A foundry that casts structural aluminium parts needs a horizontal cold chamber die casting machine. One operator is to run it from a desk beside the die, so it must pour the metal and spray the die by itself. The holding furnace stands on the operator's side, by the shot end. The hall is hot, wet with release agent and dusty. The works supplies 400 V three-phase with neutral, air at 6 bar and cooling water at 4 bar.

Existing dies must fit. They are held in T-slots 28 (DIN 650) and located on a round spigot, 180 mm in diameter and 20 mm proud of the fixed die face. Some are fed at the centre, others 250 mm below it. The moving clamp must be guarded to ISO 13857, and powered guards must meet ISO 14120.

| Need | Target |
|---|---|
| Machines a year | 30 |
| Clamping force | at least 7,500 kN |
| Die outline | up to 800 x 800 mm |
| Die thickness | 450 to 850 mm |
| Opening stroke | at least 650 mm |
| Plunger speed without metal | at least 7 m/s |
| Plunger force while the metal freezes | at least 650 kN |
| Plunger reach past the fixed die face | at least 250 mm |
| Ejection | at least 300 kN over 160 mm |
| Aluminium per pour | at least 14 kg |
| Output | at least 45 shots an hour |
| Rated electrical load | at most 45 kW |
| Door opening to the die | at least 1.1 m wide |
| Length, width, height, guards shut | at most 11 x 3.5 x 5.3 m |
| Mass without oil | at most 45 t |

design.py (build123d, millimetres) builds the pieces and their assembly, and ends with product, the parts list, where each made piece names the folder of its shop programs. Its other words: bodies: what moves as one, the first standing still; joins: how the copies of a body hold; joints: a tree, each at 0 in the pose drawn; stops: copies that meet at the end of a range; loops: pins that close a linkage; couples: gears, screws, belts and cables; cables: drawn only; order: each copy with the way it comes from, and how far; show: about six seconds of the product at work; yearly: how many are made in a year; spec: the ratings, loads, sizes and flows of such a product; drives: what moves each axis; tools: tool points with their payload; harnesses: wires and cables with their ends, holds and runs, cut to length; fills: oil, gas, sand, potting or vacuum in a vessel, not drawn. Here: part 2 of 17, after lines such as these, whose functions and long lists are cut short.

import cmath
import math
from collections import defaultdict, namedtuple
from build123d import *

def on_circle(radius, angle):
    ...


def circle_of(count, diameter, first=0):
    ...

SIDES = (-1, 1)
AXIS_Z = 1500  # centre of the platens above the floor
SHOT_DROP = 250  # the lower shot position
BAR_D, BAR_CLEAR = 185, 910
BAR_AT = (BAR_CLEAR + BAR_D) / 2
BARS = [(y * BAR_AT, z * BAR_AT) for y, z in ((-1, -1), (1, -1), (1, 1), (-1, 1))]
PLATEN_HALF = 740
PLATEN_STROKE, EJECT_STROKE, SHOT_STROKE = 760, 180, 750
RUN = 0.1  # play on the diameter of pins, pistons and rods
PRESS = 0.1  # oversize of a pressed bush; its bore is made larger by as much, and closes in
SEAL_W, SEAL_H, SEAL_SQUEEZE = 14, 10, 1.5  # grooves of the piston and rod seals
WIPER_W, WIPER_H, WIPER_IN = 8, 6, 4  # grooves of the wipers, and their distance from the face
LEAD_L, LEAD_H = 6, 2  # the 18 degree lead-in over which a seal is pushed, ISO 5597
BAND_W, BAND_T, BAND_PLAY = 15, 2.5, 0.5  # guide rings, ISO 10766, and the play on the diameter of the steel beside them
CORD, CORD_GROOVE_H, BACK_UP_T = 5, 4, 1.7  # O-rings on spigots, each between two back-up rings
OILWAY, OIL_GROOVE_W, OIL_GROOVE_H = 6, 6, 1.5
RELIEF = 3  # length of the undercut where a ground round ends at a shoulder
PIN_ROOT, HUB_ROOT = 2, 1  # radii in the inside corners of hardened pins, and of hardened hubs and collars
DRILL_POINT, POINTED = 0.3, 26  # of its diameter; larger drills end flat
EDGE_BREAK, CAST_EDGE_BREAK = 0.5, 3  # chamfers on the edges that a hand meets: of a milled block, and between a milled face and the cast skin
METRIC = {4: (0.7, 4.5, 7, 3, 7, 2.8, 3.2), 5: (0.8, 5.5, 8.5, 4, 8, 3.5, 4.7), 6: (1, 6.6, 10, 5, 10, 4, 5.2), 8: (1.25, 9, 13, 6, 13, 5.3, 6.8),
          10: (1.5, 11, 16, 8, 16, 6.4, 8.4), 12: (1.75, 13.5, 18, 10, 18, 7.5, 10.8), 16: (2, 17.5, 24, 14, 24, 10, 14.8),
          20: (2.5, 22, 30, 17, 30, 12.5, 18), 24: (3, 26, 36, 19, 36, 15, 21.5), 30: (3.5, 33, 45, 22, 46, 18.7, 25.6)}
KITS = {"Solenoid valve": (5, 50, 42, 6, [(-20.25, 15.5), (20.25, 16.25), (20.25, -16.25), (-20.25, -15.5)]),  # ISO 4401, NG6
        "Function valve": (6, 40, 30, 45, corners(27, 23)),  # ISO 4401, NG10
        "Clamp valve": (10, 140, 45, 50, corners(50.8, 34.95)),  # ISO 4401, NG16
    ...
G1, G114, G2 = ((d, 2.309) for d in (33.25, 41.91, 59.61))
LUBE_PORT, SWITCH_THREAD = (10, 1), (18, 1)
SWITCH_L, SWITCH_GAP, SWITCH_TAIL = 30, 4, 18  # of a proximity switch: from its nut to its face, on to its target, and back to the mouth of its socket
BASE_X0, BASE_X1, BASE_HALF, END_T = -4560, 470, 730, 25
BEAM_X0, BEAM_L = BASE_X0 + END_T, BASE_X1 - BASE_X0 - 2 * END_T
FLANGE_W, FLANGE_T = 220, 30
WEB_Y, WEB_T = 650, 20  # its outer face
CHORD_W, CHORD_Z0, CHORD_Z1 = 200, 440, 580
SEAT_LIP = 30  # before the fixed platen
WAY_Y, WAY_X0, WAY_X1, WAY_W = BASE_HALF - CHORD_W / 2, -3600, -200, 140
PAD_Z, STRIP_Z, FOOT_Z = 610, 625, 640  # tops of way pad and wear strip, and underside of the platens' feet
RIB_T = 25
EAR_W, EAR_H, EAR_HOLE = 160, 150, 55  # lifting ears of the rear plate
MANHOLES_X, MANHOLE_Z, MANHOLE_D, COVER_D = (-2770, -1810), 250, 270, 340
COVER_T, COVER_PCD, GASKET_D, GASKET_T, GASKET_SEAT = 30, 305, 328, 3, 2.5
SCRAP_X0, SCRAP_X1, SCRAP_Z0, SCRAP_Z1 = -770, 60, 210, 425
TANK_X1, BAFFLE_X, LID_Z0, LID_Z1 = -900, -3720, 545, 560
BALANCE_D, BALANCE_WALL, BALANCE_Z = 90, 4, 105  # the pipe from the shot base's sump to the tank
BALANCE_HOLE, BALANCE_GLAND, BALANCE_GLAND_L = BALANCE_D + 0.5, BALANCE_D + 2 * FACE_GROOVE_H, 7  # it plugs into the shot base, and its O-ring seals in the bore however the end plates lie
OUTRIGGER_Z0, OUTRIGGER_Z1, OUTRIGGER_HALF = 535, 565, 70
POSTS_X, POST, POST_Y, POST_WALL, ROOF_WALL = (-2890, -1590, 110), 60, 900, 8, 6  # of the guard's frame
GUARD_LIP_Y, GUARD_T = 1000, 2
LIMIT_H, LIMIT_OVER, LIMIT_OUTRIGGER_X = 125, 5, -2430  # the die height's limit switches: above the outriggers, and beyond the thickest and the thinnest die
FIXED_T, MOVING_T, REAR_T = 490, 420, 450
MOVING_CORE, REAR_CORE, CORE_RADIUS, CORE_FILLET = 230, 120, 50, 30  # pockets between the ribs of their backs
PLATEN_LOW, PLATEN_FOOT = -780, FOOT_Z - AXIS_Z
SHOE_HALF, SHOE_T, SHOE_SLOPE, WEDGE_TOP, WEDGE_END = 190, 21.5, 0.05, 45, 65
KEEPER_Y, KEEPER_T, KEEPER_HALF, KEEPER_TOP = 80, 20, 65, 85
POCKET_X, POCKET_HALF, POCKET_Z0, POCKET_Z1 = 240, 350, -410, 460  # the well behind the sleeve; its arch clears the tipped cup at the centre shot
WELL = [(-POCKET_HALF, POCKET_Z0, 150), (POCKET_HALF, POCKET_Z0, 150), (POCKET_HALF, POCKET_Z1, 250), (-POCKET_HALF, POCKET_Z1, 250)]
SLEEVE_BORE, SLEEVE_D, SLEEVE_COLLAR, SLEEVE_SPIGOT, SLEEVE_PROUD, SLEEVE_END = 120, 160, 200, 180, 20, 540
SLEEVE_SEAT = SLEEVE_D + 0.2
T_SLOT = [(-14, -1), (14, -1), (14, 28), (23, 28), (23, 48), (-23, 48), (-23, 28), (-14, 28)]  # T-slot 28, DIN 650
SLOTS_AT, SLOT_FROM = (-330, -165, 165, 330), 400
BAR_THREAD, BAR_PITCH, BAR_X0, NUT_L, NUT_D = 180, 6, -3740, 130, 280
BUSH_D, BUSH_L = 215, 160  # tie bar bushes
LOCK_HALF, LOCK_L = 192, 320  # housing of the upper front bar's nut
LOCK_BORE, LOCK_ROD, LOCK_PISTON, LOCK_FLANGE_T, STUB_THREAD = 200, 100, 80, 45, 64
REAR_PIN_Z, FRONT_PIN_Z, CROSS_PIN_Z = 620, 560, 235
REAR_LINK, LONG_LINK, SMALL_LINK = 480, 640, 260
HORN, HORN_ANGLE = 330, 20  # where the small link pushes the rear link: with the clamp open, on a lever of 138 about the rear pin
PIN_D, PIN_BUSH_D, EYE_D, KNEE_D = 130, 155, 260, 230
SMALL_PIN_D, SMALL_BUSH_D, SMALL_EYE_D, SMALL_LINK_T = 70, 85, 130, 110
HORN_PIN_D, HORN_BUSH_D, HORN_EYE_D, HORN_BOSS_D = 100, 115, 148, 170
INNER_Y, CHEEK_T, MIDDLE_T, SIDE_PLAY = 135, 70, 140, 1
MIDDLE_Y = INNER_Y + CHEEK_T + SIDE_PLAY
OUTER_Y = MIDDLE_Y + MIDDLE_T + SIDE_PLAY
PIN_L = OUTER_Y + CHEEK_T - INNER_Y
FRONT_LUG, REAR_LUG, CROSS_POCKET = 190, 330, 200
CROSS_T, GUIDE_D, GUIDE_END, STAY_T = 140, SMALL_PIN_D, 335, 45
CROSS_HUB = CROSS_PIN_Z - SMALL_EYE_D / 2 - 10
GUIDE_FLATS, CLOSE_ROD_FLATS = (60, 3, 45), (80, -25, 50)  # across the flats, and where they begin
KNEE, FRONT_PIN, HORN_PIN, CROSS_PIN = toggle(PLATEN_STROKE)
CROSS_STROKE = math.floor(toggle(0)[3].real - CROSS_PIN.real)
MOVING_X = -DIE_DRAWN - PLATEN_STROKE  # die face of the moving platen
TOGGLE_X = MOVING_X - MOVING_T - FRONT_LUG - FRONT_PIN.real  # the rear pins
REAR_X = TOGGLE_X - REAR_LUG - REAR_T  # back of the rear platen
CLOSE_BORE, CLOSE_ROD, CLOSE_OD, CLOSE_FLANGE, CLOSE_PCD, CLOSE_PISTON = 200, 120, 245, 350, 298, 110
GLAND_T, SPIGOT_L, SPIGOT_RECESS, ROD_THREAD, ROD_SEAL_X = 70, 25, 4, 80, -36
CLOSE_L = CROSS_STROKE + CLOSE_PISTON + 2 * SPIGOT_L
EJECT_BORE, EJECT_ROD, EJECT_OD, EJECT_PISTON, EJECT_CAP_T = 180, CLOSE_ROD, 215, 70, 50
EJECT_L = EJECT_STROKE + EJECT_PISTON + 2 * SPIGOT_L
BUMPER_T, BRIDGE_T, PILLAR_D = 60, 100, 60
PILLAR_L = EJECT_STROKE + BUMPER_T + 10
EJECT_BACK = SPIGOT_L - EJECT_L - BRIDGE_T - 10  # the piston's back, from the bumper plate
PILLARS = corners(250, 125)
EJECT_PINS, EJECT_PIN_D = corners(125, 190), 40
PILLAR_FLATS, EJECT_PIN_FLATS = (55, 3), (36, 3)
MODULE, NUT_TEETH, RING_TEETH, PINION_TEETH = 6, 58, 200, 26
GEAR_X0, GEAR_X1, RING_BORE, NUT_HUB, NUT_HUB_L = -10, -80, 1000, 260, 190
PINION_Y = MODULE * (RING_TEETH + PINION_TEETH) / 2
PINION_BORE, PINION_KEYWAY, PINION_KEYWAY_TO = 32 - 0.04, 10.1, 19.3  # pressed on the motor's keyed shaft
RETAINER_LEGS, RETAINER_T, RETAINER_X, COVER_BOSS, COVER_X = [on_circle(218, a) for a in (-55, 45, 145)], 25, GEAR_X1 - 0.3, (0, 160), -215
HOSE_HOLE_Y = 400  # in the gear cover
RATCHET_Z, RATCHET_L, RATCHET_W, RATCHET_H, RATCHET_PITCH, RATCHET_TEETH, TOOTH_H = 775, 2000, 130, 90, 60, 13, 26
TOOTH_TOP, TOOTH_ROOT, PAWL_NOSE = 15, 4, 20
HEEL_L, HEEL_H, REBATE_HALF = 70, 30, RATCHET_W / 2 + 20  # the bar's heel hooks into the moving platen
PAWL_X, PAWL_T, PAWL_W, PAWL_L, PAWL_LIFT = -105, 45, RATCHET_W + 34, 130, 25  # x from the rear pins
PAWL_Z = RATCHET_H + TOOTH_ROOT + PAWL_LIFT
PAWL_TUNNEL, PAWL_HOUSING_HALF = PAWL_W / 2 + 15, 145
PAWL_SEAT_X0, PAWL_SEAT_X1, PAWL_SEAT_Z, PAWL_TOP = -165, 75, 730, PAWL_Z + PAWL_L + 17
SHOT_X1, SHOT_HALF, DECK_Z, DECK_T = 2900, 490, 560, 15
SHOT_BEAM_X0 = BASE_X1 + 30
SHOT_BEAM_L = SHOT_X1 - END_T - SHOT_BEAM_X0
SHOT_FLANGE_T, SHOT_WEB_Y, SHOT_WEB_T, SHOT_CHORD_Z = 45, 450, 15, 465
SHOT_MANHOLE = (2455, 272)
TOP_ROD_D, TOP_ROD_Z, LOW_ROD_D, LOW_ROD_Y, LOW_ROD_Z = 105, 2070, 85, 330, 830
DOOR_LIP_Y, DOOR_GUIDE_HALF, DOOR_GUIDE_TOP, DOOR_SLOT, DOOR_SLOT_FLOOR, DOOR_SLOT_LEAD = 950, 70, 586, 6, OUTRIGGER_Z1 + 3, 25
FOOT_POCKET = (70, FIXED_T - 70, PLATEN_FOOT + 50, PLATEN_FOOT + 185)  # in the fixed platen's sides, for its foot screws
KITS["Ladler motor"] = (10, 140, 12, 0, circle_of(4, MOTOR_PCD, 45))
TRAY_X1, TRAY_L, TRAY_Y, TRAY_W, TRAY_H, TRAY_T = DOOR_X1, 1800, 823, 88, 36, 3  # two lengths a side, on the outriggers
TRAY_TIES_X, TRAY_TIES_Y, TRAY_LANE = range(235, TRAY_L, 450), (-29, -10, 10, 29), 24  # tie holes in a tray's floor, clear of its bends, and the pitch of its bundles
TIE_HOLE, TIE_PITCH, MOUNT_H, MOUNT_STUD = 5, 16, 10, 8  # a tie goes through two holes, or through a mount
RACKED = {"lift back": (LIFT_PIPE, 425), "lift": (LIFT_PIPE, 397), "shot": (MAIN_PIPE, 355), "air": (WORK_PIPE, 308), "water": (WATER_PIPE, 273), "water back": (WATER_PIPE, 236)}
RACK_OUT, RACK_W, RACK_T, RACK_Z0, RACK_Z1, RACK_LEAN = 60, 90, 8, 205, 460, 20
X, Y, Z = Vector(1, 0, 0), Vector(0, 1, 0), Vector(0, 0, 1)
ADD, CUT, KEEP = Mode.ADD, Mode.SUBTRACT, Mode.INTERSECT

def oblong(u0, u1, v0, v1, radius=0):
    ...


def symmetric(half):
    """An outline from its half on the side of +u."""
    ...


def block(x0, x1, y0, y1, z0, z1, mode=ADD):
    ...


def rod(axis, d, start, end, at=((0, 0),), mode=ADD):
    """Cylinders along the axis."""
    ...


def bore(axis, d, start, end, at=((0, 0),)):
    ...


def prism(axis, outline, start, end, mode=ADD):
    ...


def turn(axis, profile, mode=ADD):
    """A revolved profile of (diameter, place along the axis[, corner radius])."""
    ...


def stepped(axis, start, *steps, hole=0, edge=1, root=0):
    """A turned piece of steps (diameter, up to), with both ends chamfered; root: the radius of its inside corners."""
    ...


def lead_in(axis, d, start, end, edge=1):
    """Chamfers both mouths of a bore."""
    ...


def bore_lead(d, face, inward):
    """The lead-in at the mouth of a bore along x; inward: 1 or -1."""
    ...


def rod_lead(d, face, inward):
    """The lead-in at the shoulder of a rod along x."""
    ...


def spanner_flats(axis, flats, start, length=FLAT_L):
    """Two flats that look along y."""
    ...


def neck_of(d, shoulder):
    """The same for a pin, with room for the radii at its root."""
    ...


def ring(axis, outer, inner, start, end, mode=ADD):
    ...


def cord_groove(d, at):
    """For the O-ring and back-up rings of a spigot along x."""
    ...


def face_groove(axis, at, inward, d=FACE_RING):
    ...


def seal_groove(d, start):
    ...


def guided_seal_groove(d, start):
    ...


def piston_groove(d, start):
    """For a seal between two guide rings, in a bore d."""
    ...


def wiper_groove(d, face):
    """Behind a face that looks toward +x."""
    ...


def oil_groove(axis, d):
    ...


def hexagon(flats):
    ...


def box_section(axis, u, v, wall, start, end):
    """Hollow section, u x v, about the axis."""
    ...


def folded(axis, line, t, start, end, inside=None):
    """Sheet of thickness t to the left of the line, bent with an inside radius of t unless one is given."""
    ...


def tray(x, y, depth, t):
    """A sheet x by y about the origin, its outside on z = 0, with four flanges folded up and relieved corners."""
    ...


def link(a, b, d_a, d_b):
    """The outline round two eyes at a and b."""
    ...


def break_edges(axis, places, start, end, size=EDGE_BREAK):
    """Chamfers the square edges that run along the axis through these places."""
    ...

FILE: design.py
def spur(module, teeth, backlash=0.3):
    """An involute gear of 20 degrees, with a tooth on +u, as a hob with a tip radius of 0.2 modules leaves it."""
    pitch, nose, lean, half = module * teeth / 2, 0.2 * module, math.radians(20), math.pi / teeth
    width = lambda depth: math.pi * module / 4 + backlash / 2 - depth * math.tan(lean)

    def left_by(side, depth, normal):
        """Radius, and angle from the tooth's middle, of what a point of the hob cuts."""
        ahead = depth / math.tan(normal)
        return math.hypot(ahead, pitch - depth), half - (side - ahead) / pitch - math.atan2(ahead, pitch - depth)

    sunk = 1.25 * module - nose
    marks = [left_by(width(sunk) - nose / math.cos(lean) + nose * math.cos(a), sunk + nose * math.sin(a), a) for a in (math.pi / 2, 2 * lean, lean)]
    top = math.sin(lean) * (pitch * math.sin(lean) - math.sqrt((pitch + module) ** 2 - (pitch * math.cos(lean)) ** 2))
    marks += [left_by(width(depth), depth, lean) for depth in (0.1 * module, top)]
    edges = []
    for k in range(teeth):
        up, down = ([on_circle(r, math.degrees(2 * k * half + side * angle)) for r, angle in marks] for side in SIDES)
        edges += [*(Edge.make_three_point_arc(*arc) for arc in (up[:3], up[2:], down[:1:-1], down[2::-1])), Edge.make_line(up[-1], down[-1]),
                  Edge.make_line(down[0], on_circle(marks[0][0], math.degrees(2 * (k + 1) * half - marks[0][1])))]
    return Face(Wire(edges))


def screw_holes(piece):
    """The clearance holes, counterbores and tapped holes that the fitting list below gives this piece."""
    cutters = [Solid.make_cylinder(d / 2, depth, Plane(mouth, z_dir=way)) for kind, d, depth, mouth, way in HOLES[piece]]
    cutters += [Solid.make_cone(d / 2, 0, DRILL_POINT * d, Plane(Vector(mouth) + Vector(way) * depth, z_dir=way)) for kind, d, depth, mouth, way in HOLES[piece] if kind == "passage" and d <= POINTED]
    add(cutters, mode=CUT)


def make_cap_screw(d, length):
    with BuildPart() as screw:
        stepped(Z, -length, (d, 0), (METRIC[d][2], d), edge=0.6)
        prism(Z, hexagon(METRIC[d][3]), 0.45 * d, d, CUT)
    return screw.part


def screw_kit(piece):
    """The cap screws that a unit is sold with, drawn as a part of it"""
    d, length, grip, sunk, places = KITS[piece]
    head, key = METRIC[d][2:4]
    if sunk:
        bore(Z, head + 2, grip, grip + sunk, places)
    rod(Z, d, grip - length, 0, places)
    rod(Z, head, grip, grip + d, places)
    for x, y in places:
        prism(Z, [(x + u, y + v) for u, v in hexagon(key)], grip + 0.45 * d, grip + d, CUT)


def make_hexagon_bolt(d, length):
    with BuildPart() as bolt:
        stepped(Z, -length, (d, 1), edge=0.6)
        prism(Z, hexagon(METRIC[d][4]), 0, METRIC[d][5])
    return bolt.part


def make_nut(d):
    with BuildPart() as nut:
        prism(Z, hexagon(METRIC[d][4]), 0, METRIC[d][6])
        bore(Z, d, 0, METRIC[d][6])
    return nut.part


def make_set_screw():
    with BuildPart() as screw:
        stepped(Z, -16, (8, 0), edge=0.6)
        prism(Z, hexagon(4), -6, 0, CUT)
    return screw.part


def make_o_ring(inner, cord):
    with BuildPart() as piece:
        Torus((inner + cord) / 2, cord / 2)
    return piece.part


def make_backed_o_ring(d):
    # For a spigot in a bore d. Its two back-up rings fill the groove's depth and shut the gap; the set is drawn as one piece
    with BuildPart() as piece:
        Torus((d - CORD) / 2, CORD / 2)
        cradle = CORD / 2 - 0.2  # their faces are hollowed to the cord
        for s in SIDES:
            ring(Z, d, d - 2 * CORD_GROOVE_H, s * cradle, s * (cradle + BACK_UP_T))
    return piece.part


def make_wiper(d):
    # Its lip looks toward +x
    with BuildPart() as piece:
        turn(X, [(d + 2, 0), (d + 2 * WIPER_H + 1.5, 0), (d + 2 * WIPER_H + 1.5, WIPER_W), (d + 7, WIPER_W), (d + 5, WIPER_W - 3), (d + 2, WIPER_W), (d - 1, WIPER_W)])
    return piece.part


def make_proximity_switch():
    # Its origin is the face of its lock nut
    with BuildPart() as piece:
        stepped(Z, -SWITCH_L, (SWITCH_THREAD[0], 8), (12, SWITCH_TAIL), edge=0.5)
        prism(Z, hexagon(24), 0, 4)
    return piece.part


def make_screw_plug(size):
    # Closes a drilling
    with BuildPart() as piece:
        stepped(Z, -14, (size[0], 0), (round(size[0]) + 5, 4), edge=0.5)
        prism(Z, hexagon(round(size[0] / 2)), -4, 4, CUT)
    return piece.part


def make_tie_mount():
    # The bundle lies along x on its saddle, and the tie goes through the slot under it
    with BuildPart() as piece:
        prism(Z, oblong(-8, 8, -8, 8, 3), 0, MOUNT_H)
        block(-3.5, 3.5, -8, 8, 3, MOUNT_H - 3, CUT)
        stepped(Z, -MOUNT_STUD, (6, 0), edge=0.6)
    return piece.part


def make_earth_stud():
    # Welded on before painting, and masked; the ring terminal lies on its flange, under the nut that comes with it
    with BuildPart() as piece:
        stepped(Z, 0, (14, 2), (6, 14), edge=0.5)
        prism(Z, hexagon(10), 4, 9)
    return piece.part


def sockets(piece):
    """The sockets, glands and tie eyes that the wiring below gives this bought unit."""
    for place, d, height in SOCKETS[piece]:
        with Locations(place):
            if d:
                Cylinder(d / 2, height + 2, align=(Align.CENTER, Align.CENTER, Align.MAX))
            else:
                Box(16, 16, MOUNT_H + 2, align=(Align.CENTER, Align.CENTER, Align.MAX))
                with Locations((0, 0, -MOUNT_H / 2)):
                    Box(7, 16, MOUNT_H - 6, mode=CUT)


# --- Clamp base


def make_base_flange():
    with BuildPart() as piece:
        block(0, BEAM_L, -FLANGE_W / 2, FLANGE_W / 2, -FLANGE_T / 2, FLANGE_T / 2)
        screw_holes("Base flange")
    return piece.part


def web_plate():
    block(0, BEAM_L, -WEB_T / 2, WEB_T / 2, FLANGE_T, CHORD_Z0)


def make_base_web():
    with BuildPart() as piece:
        web_plate()
        prism(Y, oblong(SCRAP_X0 - BEAM_X0, SCRAP_X1 - BEAM_X0, SCRAP_Z0, SCRAP_Z1, 5), -WEB_T, WEB_T, CUT)
        bore(Y, MANHOLE_D, -WEB_T, WEB_T, [(x - BEAM_X0, MANHOLE_Z) for x in MANHOLES_X])
        screw_holes("Base web")
    return piece.part


def make_far_base_web():
    # Without a scrap opening, so that nobody reaches the die space from behind
    with BuildPart() as piece:
        web_plate()
    return piece.part


def make_base_chord():
    with BuildPart() as chord:
        box_section(X, CHORD_W, CHORD_Z1 - CHORD_Z0, 10, 0, BEAM_L)
        screw_holes("Base chord")
    return chord.part


def make_base_rib():
    with BuildPart() as rib:
        prism(X, [(WEB_Y, FLANGE_T), (BASE_HALF, FLANGE_T), (BASE_HALF, CHORD_Z0), (WEB_Y, CHORD_Z0)], -RIB_T / 2, RIB_T / 2)
    return rib.part


def make_base_front_plate():
    with BuildPart() as piece:
        block(0, END_T, -BASE_HALF, BASE_HALF, 0, CHORD_Z1)
        bore(X, BALANCE_D + 0.2, 0, END_T, [(0, BALANCE_Z)])
        screw_holes("Base front plate")
    return piece.part


def make_base_rear_plate():
    with BuildPart() as piece:
        block(0, END_T, -BASE_HALF, BASE_HALF, 0, CHORD_Z1)
        for y in (-WAY_Y, WAY_Y):
            prism(X, [(y - EAR_W / 2, CHORD_Z1), (y + EAR_W / 2, CHORD_Z1), (y + EAR_HOLE, CHORD_Z1 + EAR_H, 50), (y - EAR_HOLE, CHORD_Z1 + EAR_H, 50)], 0, END_T)
            bore(X, EAR_HOLE, 0, END_T, [(y, CHORD_Z1 + EAR_W / 2)])
        screw_holes("Base rear plate")
    return piece.part


def bulkhead(foot):
    inner, chord = WEB_Y - WEB_T, BASE_HALF - CHORD_W
    prism(X, symmetric([(inner, foot), (inner, CHORD_Z0), (chord, CHORD_Z0, 20), (chord, LID_Z0)]), 0, WEB_T)


def make_base_bulkhead():
    with BuildPart() as piece:
        bulkhead(FLANGE_T)
        bore(X, BALANCE_D + 0.1, 0, WEB_T, [(0, BALANCE_Z)])
    return piece.part


def make_tank_baffle():
    # Return oil flows through it to the suction side
    with BuildPart() as baffle:
        bulkhead(FLANGE_T + 10)
        bore(X, 260, 0, WEB_T, [(y, 220) for y in (-380, 380)])
    return baffle.part


def make_balance_pipe():
    # Leads the shot end's return oil under the drip tray into the tank
    with BuildPart() as piece:
        ring(X, BALANCE_D, BALANCE_D - 2 * BALANCE_WALL, TANK_X1 - 30, SHOT_BEAM_X0)
    return piece.part


def make_tank_floor():
    with BuildPart() as piece:
        block(0, TANK_X1 - BEAM_X0, WEB_T - WEB_Y, WEB_Y - WEB_T, 0, 10)
    return piece.part


def make_tank_lid():
    with BuildPart() as lid:
        block(0, TANK_X1 + WEB_T - BEAM_X0, CHORD_W - BASE_HALF, BASE_HALF - CHORD_W, 0, LID_Z1 - LID_Z0)
        screw_holes("Tank lid")
    return lid.part


def make_way_pad():
    # Milled after welding
    with BuildPart() as pad:
        block(0, WAY_X1 - WAY_X0, -WAY_W / 2 - 5, WAY_W / 2 + 5, 0, PAD_Z - CHORD_Z1)
        screw_holes("Way pad")
    return pad.part


def make_platen_seat():
    # Milled after welding; the fixed platen is set against its lip
    with BuildPart() as piece:
        prism(Y, [(-SEAT_LIP, 0), (BASE_X1, 0), (BASE_X1, FOOT_Z - CHORD_Z1), (0, FOOT_Z - CHORD_Z1), (0, FOOT_Z - CHORD_Z1 + 15), (-SEAT_LIP, FOOT_Z - CHORD_Z1 + 15)], -CHORD_W / 2, CHORD_W / 2)
        screw_holes("Platen seat")
    return piece.part


def make_wear_strip():
    # Hardened and ground
    with BuildPart() as strip:
        block(0, WAY_X1 - WAY_X0, -WAY_W / 2, WAY_W / 2, 0, STRIP_Z - PAD_Z)
        screw_holes("Wear strip")
    return strip.part


def make_long_outrigger():
    with BuildPart() as outrigger:
        block(-OUTRIGGER_HALF, OUTRIGGER_HALF, BASE_HALF, GUARD_LIP_Y - GUARD_T, OUTRIGGER_Z0, OUTRIGGER_Z1)
        screw_holes("Long outrigger")
    return outrigger.part


def make_switch_lug():
    # Holds a limit switch of the die height
    with BuildPart() as piece:
        block(-20, 20, 0, 12, 0, LIMIT_H + 25)
        screw_holes("Switch lug")
    return piece.part


def make_cable_tray():
    with BuildPart() as piece:
        folded(X, [(-TRAY_W / 2, TRAY_H), (-TRAY_W / 2, 0), (TRAY_W / 2, 0), (TRAY_W / 2, TRAY_H)], TRAY_T, 0, TRAY_L, inside=3.2)
        bore(Z, TIE_HOLE, 0, TRAY_T, [(x, y) for x in TRAY_TIES_X for y in TRAY_TIES_Y])
    return piece.part


def make_door_floor():
    # Lies between two outriggers, under the sliding door; spray water drains through its holes
    with BuildPart() as piece:
        half = (POSTS_X[2] - POSTS_X[1]) / 2 - OUTRIGGER_HALF
        block(-half, half, BASE_HALF, DOOR_LIP_Y + 10, -TRAY_T, 0)
        bore(Z, 12, -TRAY_T, 0, [(200 * k, POST_Y) for k in range(-3, 4)])
        for x in TRAY_TIES_X:  # for the ties of the tray over it
            at = TRAY_X1 - TRAY_L + x - sum(POSTS_X[1:]) / 2
            prism(Z, link((at, TRAY_Y + TRAY_TIES_Y[0]), (at, TRAY_Y + TRAY_TIES_Y[-1]), 10, 10), -TRAY_T, 0, CUT)
        screw_holes("Door floor")
    return piece.part


def make_pipe_rack():
    # The pipes are laid into its slanted slots
    with BuildPart() as rack:
        prism(X, [(0, RACK_Z0), (RACK_W, RACK_Z0, 10), (RACK_W, RACK_Z1, 10), (0, RACK_Z1)], -RACK_T / 2, RACK_T / 2)
        out, up = on_circle(RACK_W, RACK_LEAN)
        for d, z in RACKED.values():
            prism(X, link((RACK_OUT, z), (RACK_OUT + out, z + up), d + 1, d + 1), -RACK_T / 2, RACK_T / 2, CUT)
        screw_holes("Pipe rack")
    return rack.part


def tank_cover():
    stepped(Z, 0, (COVER_D, COVER_T), edge=2)
    bore(Z, GASKET_D + 2, 0, GASKET_SEAT)


def make_manhole_cover():
    with BuildPart() as piece:
        tank_cover()
        screw_holes("Manhole cover")
    return piece.part


def make_drain_cover():
    with BuildPart() as piece:
        tank_cover()
        screw_holes("Drain cover")
    return piece.part


def make_cover_gasket():
    with BuildPart() as piece:
        ring(Z, GASKET_D, MANHOLE_D, 0, GASKET_T)
        bore(Z, 11, 0, GASKET_T, circle_of(6, COVER_PCD))
    return piece.part


def make_drip_tray():
    # Catches spray and flash under the die
    with BuildPart() as piece:
        tray(SCRAP_X1 - SCRAP_X0 - 30, 2 * WEB_Y - 25, 65, 2)
    return piece.part


def make_drain_valve():
    with BuildPart() as piece:
        stepped(Z, -16, (G1[0], 0), (44, 110), (34, 150), hole=20)
        prism(Z, hexagon(46), 90, 110)
        rod(X, 14, 15, 44, [(0, 55)])
        block(42, 47, -10, 10, 15, 140)  # lever
    return piece.part


# --- Clamp


def platen(x0, x1, top=PLATEN_HALF):
    """The slab with its feet, round corners and four bar holes."""
    prism(X, symmetric([(WAY_Y - 130, PLATEN_LOW, 30), (WAY_Y - 100, PLATEN_FOOT), (PLATEN_HALF, PLATEN_FOOT), (PLATEN_HALF, top, 25)]), x0, x1)
    bore(X, BAR_D + 0.3, x0, x1, BARS)


def cored(outline, face, depth):
    """A cast pocket in a platen's face, with its floor blended; depth is signed along x."""
    with BuildPart(mode=Mode.PRIVATE) as room:
        prism(X, outline, face, face + depth)
        fillet(room.edges().group_by(Axis.X)[-(depth > 0)], CORE_FILLET)
    add(room.part, mode=CUT)


def t_slots(inward):
    for at in SLOTS_AT:
        for s in SIDES:
            end = s * (PLATEN_HALF + 50)
            prism(Y, [(inward * deep, at + wide) for wide, deep in T_SLOT], s * SLOT_FROM, end, CUT)
            prism(Z, [(inward * deep, at + wide) for wide, deep in T_SLOT], s * SLOT_FROM, end, CUT)


def shoe_rooms(x):
    """The slots for a platen's shoes and the recesses for their keepers, each as x0, x1, y0, y1, z0, z1."""
    strip = STRIP_Z - AXIS_Z
    return [(x - half, x + half, *sorted((s * y, s * PLATEN_HALF)), PLATEN_FOOT, strip + top) for s in SIDES
            for half, y, top in ((SHOE_HALF + 0.2, WAY_Y - 115, WEDGE_TOP), (KEEPER_HALF + 5, WAY_Y + KEEPER_Y, KEEPER_TOP + 5))]


def make_fixed_platen():
    with BuildPart() as piece:
        platen(0, FIXED_T)
        prism(X, WELL, POCKET_X, FIXED_T, CUT)
        fillet([e for e in piece.edges().group_by(Axis.X)[-1] if abs(e.center().Y) <= POCKET_HALF + 1 and POCKET_Z0 - 1 <= e.center().Z <= POCKET_Z1 + 1], 25)
        for d, depth in ((SLEEVE_SEAT, POCKET_X), (SLEEVE_COLLAR + 1, 40)):  # the sleeve slides between its two shot positions
            prism(X, link((0, -SHOT_DROP), (0, 0), d, d), 0, depth, CUT)
        for s in SIDES:  # pockets for the foot screws
            prism(Y, oblong(*FOOT_POCKET, 20), s * (WAY_Y - 40), s * PLATEN_HALF, CUT)
        t_slots(1)
        break_edges(Z, [(x, s * PLATEN_HALF) for x in (0, FIXED_T) for s in SIDES], PLATEN_FOOT, PLATEN_HALF, CAST_EDGE_BREAK)
        break_edges(Y, [(x, PLATEN_HALF) for x in (0, FIXED_T)], -PLATEN_HALF, PLATEN_HALF, CAST_EDGE_BREAK)
        screw_holes("Fixed platen")
    return piece.part


HEEL_REBATE = oblong(-HEEL_L, HEEL_L, -REBATE_HALF, REBATE_HALF, 16)
PAWL_SLOT = oblong(REAR_T + REAR_LUG + PAWL_X + PAWL_SEAT_X0 - 0.4, REAR_T + REAR_LUG + PAWL_X + PAWL_SEAT_X1, -MIDDLE_Y - 50, MIDDLE_Y + 50)


def make_moving_platen():
    with BuildPart() as piece:
        platen(-MOVING_T, 0)
        pin = -MOVING_T - FRONT_LUG
        for y in SIDES:
            for z in SIDES:
                prism(Y, link((pin, z * FRONT_PIN_Z), (-MOVING_T + 10, z * FRONT_PIN_Z), EYE_D, EYE_D + 80), y * MIDDLE_Y, y * (MIDDLE_Y + MIDDLE_T))
        bore(Y, PIN_BUSH_D, -PLATEN_HALF, PLATEN_HALF, [(pin, z * FRONT_PIN_Z) for z in SIDES])
        for x0, x1 in ((-MOVING_T, BUSH_L - MOVING_T), (-BUSH_L, 0)):
            bore(X, BUSH_D, x0, x1, BARS)
        bore(X, BAR_D + 5, -MOVING_T, 0, BARS)
        bore(X, EJECT_PIN_D + 1, -MOVING_T, 0, EJECT_PINS)
        for s in SIDES:  # between the bars' bosses and between the lugs
            for y0, y1, z0, z1 in ((405, 660, 30, 330), (405, 660, -330, -30), (25, 165, 320, 650), (25, 165, -680, -320)):
                cored(oblong(s * y0, s * y1, z0, z1, CORE_RADIUS), -MOVING_T, MOVING_CORE)
        t_slots(-1)
        prism(Z, HEEL_REBATE, PLATEN_HALF - HEEL_H, PLATEN_HALF, CUT)
        for room in shoe_rooms(-MOVING_T / 2):
            block(*room, CUT)
        screw_holes("Moving platen")
    return piece.part


def make_rear_platen():
    # Its origin is on its back
    with BuildPart() as piece:
        top, pin = REAR_PIN_Z + EYE_D / 2, REAR_T + REAR_LUG
        platen(0, REAR_T, top)
        floor = REAR_T - CROSS_POCKET
        prism(Y, [(floor, -250, 30), (REAR_T + 20, -415), (REAR_T + 20, 415), (floor, 250, 30)], -PLATEN_HALF, PLATEN_HALF, CUT)  # room for the crosshead
        for y in (INNER_Y, OUTER_Y, -INNER_Y - CHEEK_T, -OUTER_Y - CHEEK_T):
            for z in SIDES:
                low, nose = top - EYE_D, pin + EYE_D / 2
                prism(Y, [(REAR_T, z * (low - 45)), (pin - 40, z * low), (nose, z * low, EYE_D / 2), (nose, z * top, EYE_D / 2), (REAR_T, z * top)], y, y + CHEEK_T)
        bore(Y, PIN_D, -PLATEN_HALF, PLATEN_HALF, [(pin, z * REAR_PIN_Z) for z in SIDES])
        for s in SIDES:
            for y0, y1, z0, z1 in ((215, 440, 25, 220), (215, 440, -220, -25), (25, 230, 400, 680), (25, 230, -680, -400)):
                cored(oblong(s * y0, s * y1, z0, z1, CORE_RADIUS), 0, REAR_CORE)
        prism(Z, PAWL_SLOT, PAWL_SEAT_Z, top, CUT)
        bore(X, CLOSE_ROD + 30, 0, floor)
        bore(X, CLOSE_BORE, 0, SPIGOT_L + 1)
        for room in shoe_rooms(REAR_T / 2):
            block(*room, CUT)
        screw_holes("Rear platen")
    return piece.part


def make_platen_shoe():
    with BuildPart() as piece:
        prism(X, [(6 - WAY_W / 2, 0), (KEEPER_Y, 0), *((y, SHOE_T - SHOE_SLOPE * y) for y in (KEEPER_Y, 6 - WAY_W / 2))], -SHOE_HALF, SHOE_HALF)
        prism(Z, link((0, 15 - WAY_W / 2), (0, WAY_W / 2 - 15), 10, 10), 0, OIL_GROOVE_H, CUT)
        screw_holes("Platen shoe")
    return piece.part


def make_shoe_wedge():
    with BuildPart() as piece:
        prism(X, [*((y, SHOE_T - SHOE_SLOPE * y) for y in (-WAY_W / 2, WEDGE_END)), (WEDGE_END, WEDGE_TOP), (-WAY_W / 2, WEDGE_TOP)], -SHOE_HALF, SHOE_HALF)
        screw_holes("Shoe wedge")
    return piece.part


def make_shoe_keeper():
    with BuildPart() as piece:
        prism(Y, oblong(-KEEPER_HALF, KEEPER_HALF, 1, KEEPER_TOP, 6), KEEPER_Y, KEEPER_Y + KEEPER_T)
        screw_holes("Shoe keeper")
    return piece.part


def make_tie_bar():
    # Quenched and tempered, ground, hard chromed; its origin is on the die face
    with BuildPart() as piece:
        stepped(X, BAR_X0, (BAR_THREAD, BAR_X0 + 900), (BAR_D, FIXED_T - 20), (BAR_THREAD, FIXED_T + NUT_L), edge=5)
        screw_holes("Tie bar")
    return piece.part


def make_tie_bar_bush():
    with BuildPart() as piece:
        stepped(X, -BUSH_L, (BUSH_D + 1.5 * PRESS, 0), hole=BAR_D + 1.5 * (RUN + PRESS), edge=2)
        wiper_groove(BAR_D, 0)
    return piece.part


def make_front_nut():
    with BuildPart() as nut:
        stepped(X, 0, (NUT_D, NUT_L), hole=BAR_THREAD, edge=5)
        screw_holes("Front nut")
    return nut.part


def make_nut_cap():
    # Holds nut and bar against the platen
    with BuildPart() as piece:
        prism(X, oblong(-NUT_D / 2, NUT_D / 2, -NUT_D / 2, NUT_D / 2, 25), 0, 40)
        screw_holes("Nut cap")
    return piece.part


def make_bar_lock_housing():
    # Takes the nut of the bar that is drawn to change large dies; oil behind the stub clamps bar and nut to the platen with 330 kN, so that neither turns
    with BuildPart() as housing:
        prism(X, oblong(-LOCK_HALF, LOCK_HALF, -LOCK_HALF, LOCK_HALF, 4), 0, LOCK_L)
        bore(X, NUT_D + 4, 0, NUT_L)
        bore(X, LOCK_BORE, NUT_L, LOCK_L)
        bore_lead(LOCK_BORE, NUT_L, 1)
        bore_lead(LOCK_BORE, LOCK_L, -1)
        screw_holes("Bar lock housing")
    return housing.part


def make_bar_lock_flange():
    with BuildPart() as piece:
        stepped(X, -SPIGOT_L, (LOCK_BORE - RUN, 0), (300, LOCK_FLANGE_T), hole=LOCK_ROD + RUN, edge=3)
        cord_groove(LOCK_BORE, -SPIGOT_L / 2)
        seal_groove(LOCK_ROD, 0)
        screw_holes("Bar lock flange")
    return piece.part


def make_bar_draw_stub():
    # Screwed into the bar's end, it locks the nut; the puller grips its groove
    with BuildPart() as piece:
        end = LOCK_L - NUT_L + 100
        stepped(X, -80, (STUB_THREAD, -8), (STUB_THREAD - 6, 0), (LOCK_BORE - RUN, LOCK_PISTON), (LOCK_ROD - 2, LOCK_PISTON + RELIEF), (LOCK_ROD, end - 35), (80, end - 18), (LOCK_ROD, end), edge=3)
        piston_groove(LOCK_BORE, (LOCK_PISTON - SEAL_W) / 2)
        screw_holes("Bar draw stub")
    return piece.part


def make_geared_nut():
    with BuildPart() as nut:
        prism(X, spur(MODULE, NUT_TEETH), GEAR_X1, GEAR_X0)
        stepped(X, -NUT_HUB_L, (NUT_HUB, GEAR_X1), (310, GEAR_X0), (300, 0), edge=3, root=HUB_ROOT)
        bore(X, BAR_THREAD, -NUT_HUB_L, 0)
    return nut.part


def make_nut_retainer():
    # It stands on three legs and carries the gear cover
    with BuildPart() as piece:
        prism(X, [(*on_circle(285, -55), 35), (200, 0, 60), (195, 195, 35), (0, 200, 60), (*on_circle(285, 145), 35), (-190, 0, 60), (-130, -130, 60), (0, -190, 60)], -RETAINER_T, 0)
        rod(X, 44, 0, -RETAINER_X, RETAINER_LEGS)
        rod(X, 36, COVER_X - RETAINER_X, -RETAINER_T, [COVER_BOSS])
        bore(X, NUT_HUB + 1, -RETAINER_T, 0)
        screw_holes("Nut retainer")
    return piece.part


def ring_gear_hub():
    stepped(X, GEAR_X1, (RING_BORE + 100, GEAR_X0), (RING_BORE + 80, -0.3), root=HUB_ROOT)
    bore(X, RING_BORE, GEAR_X1, 0)


def make_ring_gear():
    # Turns all four nuts together
    with BuildPart() as piece:
        prism(X, spur(MODULE, RING_TEETH), GEAR_X1, GEAR_X0)
        ring_gear_hub()
    return piece.part


def make_ring_roller():
    with BuildPart() as roller:
        stepped(Z, -36, (24, 0), (90 - 0.2, 0.3 - GEAR_X1), (116, 12 - GEAR_X1))
    return roller.part

def make_die_height_pinion():
    with BuildPart() as pinion:
        prism(X, spur(MODULE, PINION_TEETH), GEAR_X1, GEAR_X0)
        bore(X, PINION_BORE, GEAR_X1, GEAR_X0)
        lead_in(X, PINION_BORE, GEAR_X1, GEAR_X0)
        block(GEAR_X1, GEAR_X0, -PINION_KEYWAY / 2, PINION_KEYWAY / 2, 0, PINION_KEYWAY_TO, CUT)  # DIN 6885
    return pinion.part


def make_die_height_motor_bracket():
    with BuildPart() as bracket:
        block(GEAR_X1 - 25, 0, -60, 60, -150, 150)
        prism(Y, oblong(GEAR_X1 - 6, 20, -100, 100, 5), -60, 60, CUT)
        bore(X, 82.6, GEAR_X1 - 25, GEAR_X1)
        screw_holes("Die height motor bracket")
    return bracket.part


def make_die_height_motor():
    with BuildPart() as motor:
        prism(Z, link((-53, 0), (53, 0), 34, 34), -16, 0)
        prism(Z, oblong(-42, 42, -52, 52, 15), -210, 0)
        rod(Z, 82.5, 0, 6)
        bore(Z, 32.1, -60, 6)
        screw_holes("Die height motor")
    return motor.part


def make_die_height_motor_shaft():
    with BuildPart() as shaft:
        stepped(Z, -60, (32, 92))
        block(0, 19, -5, 5, 30, 86)  # key
    return shaft.part


def make_rear_link():
    with BuildPart() as piece:
        horn = on_circle(HORN, -HORN_ANGLE)
        for outline in (link((0, 0), (REAR_LINK, 0), EYE_D, KNEE_D), link((60, -10), horn, KNEE_D, HORN_BOSS_D), link(horn, (REAR_LINK, 0), HORN_BOSS_D, KNEE_D - 30)):
            prism(Y, outline, -MIDDLE_T / 2, MIDDLE_T / 2)
        bore(Y, PIN_BUSH_D, -MIDDLE_T, MIDDLE_T, [(0, 0), (REAR_LINK, 0)])
        bore(Y, HORN_PIN_D, -MIDDLE_T, MIDDLE_T, [horn])
        screw_holes("Rear link")
    return piece.part


def make_long_link():
    # Bored in matched pairs, which lie between the pins' flanges and their caps
    with BuildPart() as piece:
        prism(Y, link((0, 0), (LONG_LINK, 0), KNEE_D, KNEE_D), -CHEEK_T / 2, CHEEK_T / 2)
        bore(Y, PIN_D, -CHEEK_T, CHEEK_T, [(0, 0), (LONG_LINK, 0)])
        screw_holes("Long link")
    return piece.part


def make_small_link():
    with BuildPart() as piece:
        prism(Y, link((0, 0), (SMALL_LINK, 0), SMALL_EYE_D, HORN_EYE_D), -SMALL_LINK_T / 2, SMALL_LINK_T / 2)
        bore(Y, SMALL_BUSH_D, -SMALL_LINK_T, SMALL_LINK_T)
        bore(Y, HORN_BUSH_D, -SMALL_LINK_T, SMALL_LINK_T, [(SMALL_LINK, 0)])
    return piece.part


def make_toggle_bush():
    # Case hardened and ground
    with BuildPart() as bush:
        stepped(Z, -MIDDLE_T / 2, (PIN_BUSH_D + PRESS, MIDDLE_T / 2), hole=PIN_D + RUN + PRESS, edge=2)
        oil_groove(Z, PIN_D)
    return bush.part


def make_horn_bush():
    with BuildPart() as piece:
        stepped(Z, -SMALL_LINK_T / 2, (HORN_BUSH_D + PRESS, SMALL_LINK_T / 2), hole=HORN_PIN_D + RUN + PRESS)
        oil_groove(Z, HORN_PIN_D)
    return piece.part


def make_toggle_pin():
    # Nitrided, of one diameter through the joint: 2,125 kN shear it with 80 N/mm2. Its flange is screwed to the outer cheek
    with BuildPart() as piece:
        stepped(Z, -PIN_L, *neck_of(PIN_D, 0), (200, 14), edge=2, root=PIN_ROOT)
        screw_holes("Toggle pin")
    return piece.part


def make_pin_cap():
    with BuildPart() as piece:
        stepped(Z, 0, (160, 14))
        screw_holes("Pin cap")
    return piece.part


def make_horn_pin():
    # One diameter through both rear links; 460 kN at lock-up bend it with 240 N/mm2
    with BuildPart() as piece:
        stepped(Z, -2 * (MIDDLE_Y + MIDDLE_T), *neck_of(HORN_PIN_D, 0), (142, 12), root=PIN_ROOT)
        screw_holes("Horn pin")
    return piece.part


def make_crosshead_pin():
    with BuildPart() as piece:
        stepped(Z, -2 * (SMALL_LINK_T / 2 + 56), *neck_of(SMALL_PIN_D, 0), (120, 12), root=PIN_ROOT)
        screw_holes("Crosshead pin")
    return piece.part


def make_crosshead():
    with BuildPart() as crosshead:
        prism(X, link((-BAR_AT, 0), (BAR_AT, 0), 150, 150), -CROSS_T / 2, CROSS_T / 2)
        block(-CROSS_T / 2, CROSS_T / 2, -SMALL_LINK_T / 2 - 56, SMALL_LINK_T / 2 + 56, -CROSS_HUB, CROSS_HUB)
        for s in SIDES:
            prism(Y, link((0, -CROSS_PIN_Z), (0, CROSS_PIN_Z), SMALL_EYE_D, SMALL_EYE_D), s * (SMALL_LINK_T / 2 + SIDE_PLAY), s * (SMALL_LINK_T / 2 + 56))
        bore(Y, SMALL_PIN_D, -200, 200, [(0, z * CROSS_PIN_Z) for z in SIDES])
        bore(X, SMALL_BUSH_D, -CROSS_T, CROSS_T, [(s * BAR_AT, 0) for s in SIDES])
        bore(X, ROD_THREAD + 10, -CROSS_T, CROSS_T)
        screw_holes("Crosshead")
    return crosshead.part


def make_crosshead_bush():
    with BuildPart() as bush:
        stepped(X, -SMALL_LINK_T / 2, (SMALL_BUSH_D + PRESS, SMALL_LINK_T / 2), hole=GUIDE_D + RUN + PRESS)
        oil_groove(X, GUIDE_D)
        screw_holes("Crosshead bush")
    return bush.part


def make_guide_bar():
    with BuildPart() as piece:
        stepped(Z, -70, (56, -8), (50, 0), (GUIDE_D, CROSS_POCKET + REAR_LUG + GUIDE_END), edge=2)
        spanner_flats(Z, *GUIDE_FLATS)
        screw_holes("Guide bar")
    return piece.part


def make_guide_bar_stay():
    # Rides between the upper and lower tie bar
    with BuildPart() as stay:
        prism(X, oblong(-70, 70, 45 - BAR_AT, BAR_AT - 45, 5), 0, STAY_T)
        bore(X, BAR_D + 1, 0, STAY_T, [(0, z * BAR_AT) for z in SIDES])
        screw_holes("Guide bar stay")
    return stay.part


def make_closing_gland():
    with BuildPart() as piece:
        stepped(X, -GLAND_T - SPIGOT_L, (CLOSE_BORE - RUN, -GLAND_T), (CLOSE_FLANGE, 0), (CLOSE_BORE - RUN, SPIGOT_L), hole=CLOSE_ROD + RUN, edge=2)
        bore(X, CLOSE_BORE - 18, -GLAND_T - SPIGOT_L, SPIGOT_RECESS - GLAND_T - SPIGOT_L)
        cord_groove(CLOSE_BORE, -GLAND_T - SPIGOT_L / 2)
        guided_seal_groove(CLOSE_ROD, ROD_SEAL_X + 20)
        wiper_groove(CLOSE_ROD, SPIGOT_L)
        screw_holes("Closing gland")
    return piece.part


def make_closing_barrel():
    # Honed
    with BuildPart() as barrel:
        stepped(X, -CLOSE_L, (CLOSE_FLANGE, 48 - CLOSE_L), (CLOSE_OD, -50), (CLOSE_FLANGE, 0), hole=CLOSE_BORE, edge=2)
        bore_lead(CLOSE_BORE, -CLOSE_L, 1)
        bore_lead(CLOSE_BORE, 0, -1)
        screw_holes("Closing barrel")
    return barrel.part


def make_closing_cap():
    # The recess lets the oil behind the piston
    with BuildPart() as piece:
        stepped(X, -GLAND_T, (CLOSE_FLANGE, 0), (CLOSE_BORE - RUN, SPIGOT_L), edge=2)
        bore(X, CLOSE_BORE - 30, SPIGOT_L - SPIGOT_RECESS, SPIGOT_L)
        cord_groove(CLOSE_BORE, SPIGOT_L / 2)
        screw_holes("Closing cap")
    return piece.part


def make_closing_piston():
    with BuildPart() as piston:
        stepped(X, 0, (CLOSE_BORE - RUN, CLOSE_PISTON), hole=ROD_THREAD, edge=2)
        piston_groove(CLOSE_BORE, (CLOSE_PISTON - SEAL_W) / 2)
        screw_holes("Closing piston")
    return piston.part


def lipped_ring(inner, outer):
    middle = (inner + outer) / 2
    turn(X, [(inner, 0), (inner + 4, 0), (middle, 5), (outer - 4, 0), (outer, 0), (outer, SEAL_W), (outer - 4, SEAL_W), (middle, SEAL_W - 5), (inner + 4, SEAL_W), (inner, SEAL_W)])


def piston_seal(d):
    lipped_ring(d - 2 * (SEAL_H + SEAL_SQUEEZE), d)
    ring(X, d, d - 2 * BAND_T, 0.1 - BAND_W, SEAL_W + BAND_W - 0.1)


def rod_seal(d):
    lipped_ring(d, d + 2 * (SEAL_H + SEAL_SQUEEZE))


def make_closing_piston_seal():
    with BuildPart() as seal:
        piston_seal(CLOSE_BORE)
    return seal.part


def make_closing_rod_seal():
    with BuildPart() as piece:
        rod_seal(CLOSE_ROD)
        ring(X, CLOSE_ROD + 2 * BAND_T, CLOSE_ROD, 0.1 - BAND_W, SEAL_W)
    return piece.part


def make_ejector_piston_seal():
    with BuildPart() as seal:
        piston_seal(EJECT_BORE)
    return seal.part


def make_closing_rod():
    # Its origin is the crosshead's middle
    with BuildPart() as piece:
        piston = REAR_X - GLAND_T - CLOSE_L + SPIGOT_L - TOGGLE_X - CROSS_PIN.real
        stepped(X, piston + 5, (ROD_THREAD, piston + CLOSE_PISTON - 8), (ROD_THREAD - 5, piston + CLOSE_PISTON), (CLOSE_ROD, -CROSS_T / 2), (ROD_THREAD + 10 - RUN, CROSS_T / 2 - 8), (LOW_ROD_D, CROSS_T / 2 + 73), edge=2)
        face_groove(X, piston + CLOSE_PISTON, 1)
        rod_lead(CLOSE_ROD, -CROSS_T / 2, -1)
        spanner_flats(X, *CLOSE_ROD_FLATS)
        screw_holes("Closing rod")
    return piece.part


def make_stroke_transducer():
    # Its rod reaches into the closing rod
    with BuildPart() as piece:
        stepped(Z, -CROSS_STROKE - 160, (10, -20), (18, 0), (44, 85), (16, 100), edge=0.5)
        prism(Z, hexagon(46), 0, 12)
    return piece.part


def make_transducer_magnet():
    with BuildPart() as piece:
        ring(X, 33, 13.5, 0, 8)
    return piece.part


def make_ejector_pillar():
    with BuildPart() as pillar:
        stepped(Z, -60, (42, -6), (37, 0), (PILLAR_D, PILLAR_L))
        spanner_flats(Z, *PILLAR_FLATS)
        screw_holes("Ejector pillar")
    return pillar.part


def make_ejector_bridge():
    # Also the ejector cylinder's head
    with BuildPart() as piece:
        prism(X, oblong(-300, 300, -170, 170, 40), -BRIDGE_T, 0)
        stepped(X, -BRIDGE_T - SPIGOT_L, (EJECT_BORE - RUN, 5 - BRIDGE_T), edge=2)
        bore(X, EJECT_ROD + BAND_PLAY, -BRIDGE_T - SPIGOT_L, 0)
        bore(X, EJECT_BORE - 20, -BRIDGE_T - SPIGOT_L, SPIGOT_RECESS - BRIDGE_T - SPIGOT_L)
        cord_groove(EJECT_BORE, -BRIDGE_T - SPIGOT_L / 2)
        guided_seal_groove(EJECT_ROD, ROD_SEAL_X)
        wiper_groove(EJECT_ROD, 0)
        screw_holes("Ejector bridge")
    return piece.part


def make_ejector_barrel():
    # Honed
    with BuildPart() as barrel:
        stepped(X, -EJECT_L, (EJECT_OD, 0), hole=EJECT_BORE)
        bore_lead(EJECT_BORE, -EJECT_L, 1)
        bore_lead(EJECT_BORE, 0, -1)
    return barrel.part


def make_ejector_cap():
    with BuildPart() as piece:
        prism(X, oblong(-112, 112, -112, 112, 15), -EJECT_CAP_T, 0)
        stepped(X, -5, (EJECT_BORE - RUN, SPIGOT_L), edge=2)
        bore(X, EJECT_BORE - 30, SPIGOT_L - SPIGOT_RECESS, SPIGOT_L)
        cord_groove(EJECT_BORE, SPIGOT_L / 2)
        screw_holes("Ejector cap")
    return piece.part


def make_ejector_tie_rod():
    with BuildPart() as piece:
        stepped(Z, -35, (24, EJECT_L + EJECT_CAP_T + 28))
    return piece.part


def make_ejector_piston():
    # Piston and rod in one; its origin is the rod's front end
    with BuildPart() as piston:
        stepped(X, EJECT_BACK, (EJECT_BORE - BAND_PLAY, EJECT_BACK + EJECT_PISTON), (EJECT_ROD - 2, EJECT_BACK + EJECT_PISTON + RELIEF), (EJECT_ROD, 0), edge=2)
        piston_groove(EJECT_BORE, EJECT_BACK + 28)
        rod_lead(EJECT_ROD, 0, -1)
        screw_holes("Ejector piston")
    return piston.part


def make_bumper_plate():
    with BuildPart() as piece:
        prism(X, oblong(-305, 305, -230, 230, 40), 0, BUMPER_T)
        bore(X, PILLAR_D + 15, 0, BUMPER_T, PILLARS)
        screw_holes("Bumper plate")
    return piece.part


def make_bumper_bush():
    with BuildPart() as bush:
        stepped(X, 0, (PILLAR_D + 15 + PRESS, BUMPER_T), hole=PILLAR_D + RUN + PRESS)
    return bush.part


def make_ejector_pin():
    # Flush with the die face when drawn back
    with BuildPart() as piece:
        stepped(Z, -40, (30, -7), (25, 0), (EJECT_PIN_D, EJECT_STROKE + MOVING_T))
        spanner_flats(Z, *EJECT_PIN_FLATS)
    return piece.part


def make_ratchet_bar():
    # The pawl drops into it and blocks closing while a door is open; its origin is over the die face
    with BuildPart() as piece:
        first, foot, tips = round(TOGGLE_X + PAWL_X - MOVING_X) - 25, PLATEN_HALF - RATCHET_Z, RATCHET_H + TOOTH_H
        teeth = [p for x in range(first, first - RATCHET_TEETH * RATCHET_PITCH, -RATCHET_PITCH) for p in ((x, RATCHET_H, TOOTH_ROOT), (x, tips), (x - TOOTH_TOP, tips), (x - TOOTH_TOP - TOOTH_H, RATCHET_H, TOOTH_ROOT))]
        heel = [(-HEEL_L, foot), (-HEEL_L, foot - HEEL_H + 2), (-2, foot - HEEL_H + 2), (-2, RATCHET_H)]
        prism(Y, [(-RATCHET_L, 0), (-MOVING_T, 0, 20), (-MOVING_T, foot), *heel, *teeth[:-2], (-RATCHET_L, tips)], -RATCHET_W / 2, RATCHET_W / 2)
        screw_holes("Ratchet bar")
    return piece.part


PAWL_GUIDE = oblong(-PAWL_T / 2 - 0.2, PAWL_T / 2 + 0.2, -PAWL_W / 2 - 1, PAWL_W / 2 + 1, 16)
PAWL_OUTLINE = oblong(-PAWL_T / 2, PAWL_T / 2, -PAWL_W / 2, PAWL_W / 2, 16)


def make_pawl_housing():
    # Bridges the inner lugs, in a slot across them
    with BuildPart() as housing:
        low = PAWL_SEAT_Z - RATCHET_Z
        block(PAWL_SEAT_X0, PAWL_SEAT_X1, -INNER_Y - CHEEK_T, INNER_Y + CHEEK_T, low, low + 50)
        prism(Y, [(PAWL_SEAT_X0, low), (PAWL_SEAT_X1, low), (PAWL_SEAT_X1, PAWL_TOP), (-65, PAWL_TOP), (-65, PAWL_Z), (PAWL_SEAT_X0, low + 70)], -PAWL_HOUSING_HALF, PAWL_HOUSING_HALF)
        for s in SIDES:
            prism(X, [(s * PAWL_HOUSING_HALF, PAWL_Z), (s * PAWL_HOUSING_HALF, PAWL_TOP), (s * (PAWL_W / 2 + 30), PAWL_TOP)], PAWL_SEAT_X0, PAWL_SEAT_X1, CUT)
        prism(X, oblong(-PAWL_TUNNEL, PAWL_TUNNEL, -3, PAWL_Z, 12), PAWL_SEAT_X0, PAWL_SEAT_X1, CUT)
        prism(Z, PAWL_GUIDE, PAWL_Z, PAWL_TOP, CUT)
        screw_holes("Pawl housing")
    return housing.part


def make_pawl():
    with BuildPart() as pawl:
        prism(Z, PAWL_OUTLINE, 0, PAWL_L)
        prism(Y, [(PAWL_NOSE - PAWL_T / 2, 0), (PAWL_NOSE + PAWL_T / 2, 0), (PAWL_NOSE + PAWL_T / 2, PAWL_T)], -PAWL_W, PAWL_W, CUT)
        screw_holes("Pawl")
    return pawl.part


def make_pawl_cylinder():
    with BuildPart() as cylinder:
        prism(Z, oblong(-47, 47, -35, 35, 6), 0, 75)
        bore(Z, 16.1, 0, 65)
        screw_holes("Pawl cylinder")
    return cylinder.part


def make_pawl_cylinder_rod():
    with BuildPart() as piece:
        stepped(Z, -34, (10, -18), (16, 65))
    return piece.part


def make_gear_cover():
    # Guards the die height gears
    with BuildPart() as cover:
        tray(1480, 1520, 60, 2)
        bore(Z, CLOSE_FLANGE + 20, 0, 2)
        bore(Z, BAR_D + 10, 0, 2, BARS)
        bore(Z, 130, 0, 2, [(0, PINION_Y)])
        bore(Z, 70, 0, 2, [(0, HOSE_HOLE_Y)])
        screw_holes("Gear cover")
    return cover.part


# --- Shot base and frame


def make_shot_base_joint_plate():
    with BuildPart() as piece:
        block(0, SHOT_BEAM_X0 - BASE_X1, -SHOT_HALF - 50, SHOT_HALF + 50, 0, DECK_Z - DECK_T)
        bore(X, BALANCE_HOLE, 0, SHOT_BEAM_X0 - BASE_X1, [(0, BALANCE_Z)])
        bore(X, BALANCE_GLAND, 0, BALANCE_GLAND_L, [(0, BALANCE_Z)])
        chamfer(piece.edges().filter_by(GeomType.CIRCLE).sort_by(Axis.X)[0], LEAD_H)
        screw_holes("Shot base joint plate")
    return piece.part


def make_shot_base_end_plate():
    with BuildPart() as piece:
        prism(X, symmetric([(SHOT_HALF - 190, SHOT_FLANGE_T), (SHOT_HALF - 190, 0), (SHOT_HALF, 0), (SHOT_HALF, DECK_Z - DECK_T)]), 0, END_T)
        screw_holes("Shot base end plate")
    return piece.part


def make_shot_base_flange():
    with BuildPart() as piece:
        block(0, SHOT_BEAM_L, -95, 95, -SHOT_FLANGE_T / 2, SHOT_FLANGE_T / 2)
        screw_holes("Shot base flange")
    return piece.part


def shot_web_plate():
    block(0, SHOT_BEAM_L, -SHOT_WEB_T / 2, SHOT_WEB_T / 2, SHOT_FLANGE_T, SHOT_CHORD_Z)


def make_shot_base_web():
    with BuildPart() as piece:
        shot_web_plate()
        bore(Y, MANHOLE_D, -SHOT_WEB_T, SHOT_WEB_T, [(SHOT_MANHOLE[0] - SHOT_BEAM_X0, SHOT_MANHOLE[1])])
        screw_holes("Shot base web")
    return piece.part


def make_far_shot_base_web():
    with BuildPart() as piece:
        shot_web_plate()
    return piece.part


def make_shot_base_chord():
    with BuildPart() as chord:
        block(0, SHOT_BEAM_L, -30, 30, SHOT_CHORD_Z, DECK_Z - DECK_T)
        screw_holes("Shot base chord")
    return chord.part


def make_shot_base_floor():
    # The shot base takes the return oil
    with BuildPart() as piece:
        block(0, SHOT_BEAM_L, SHOT_WEB_T - SHOT_WEB_Y, SHOT_WEB_Y - SHOT_WEB_T, 0, 8)
    return piece.part
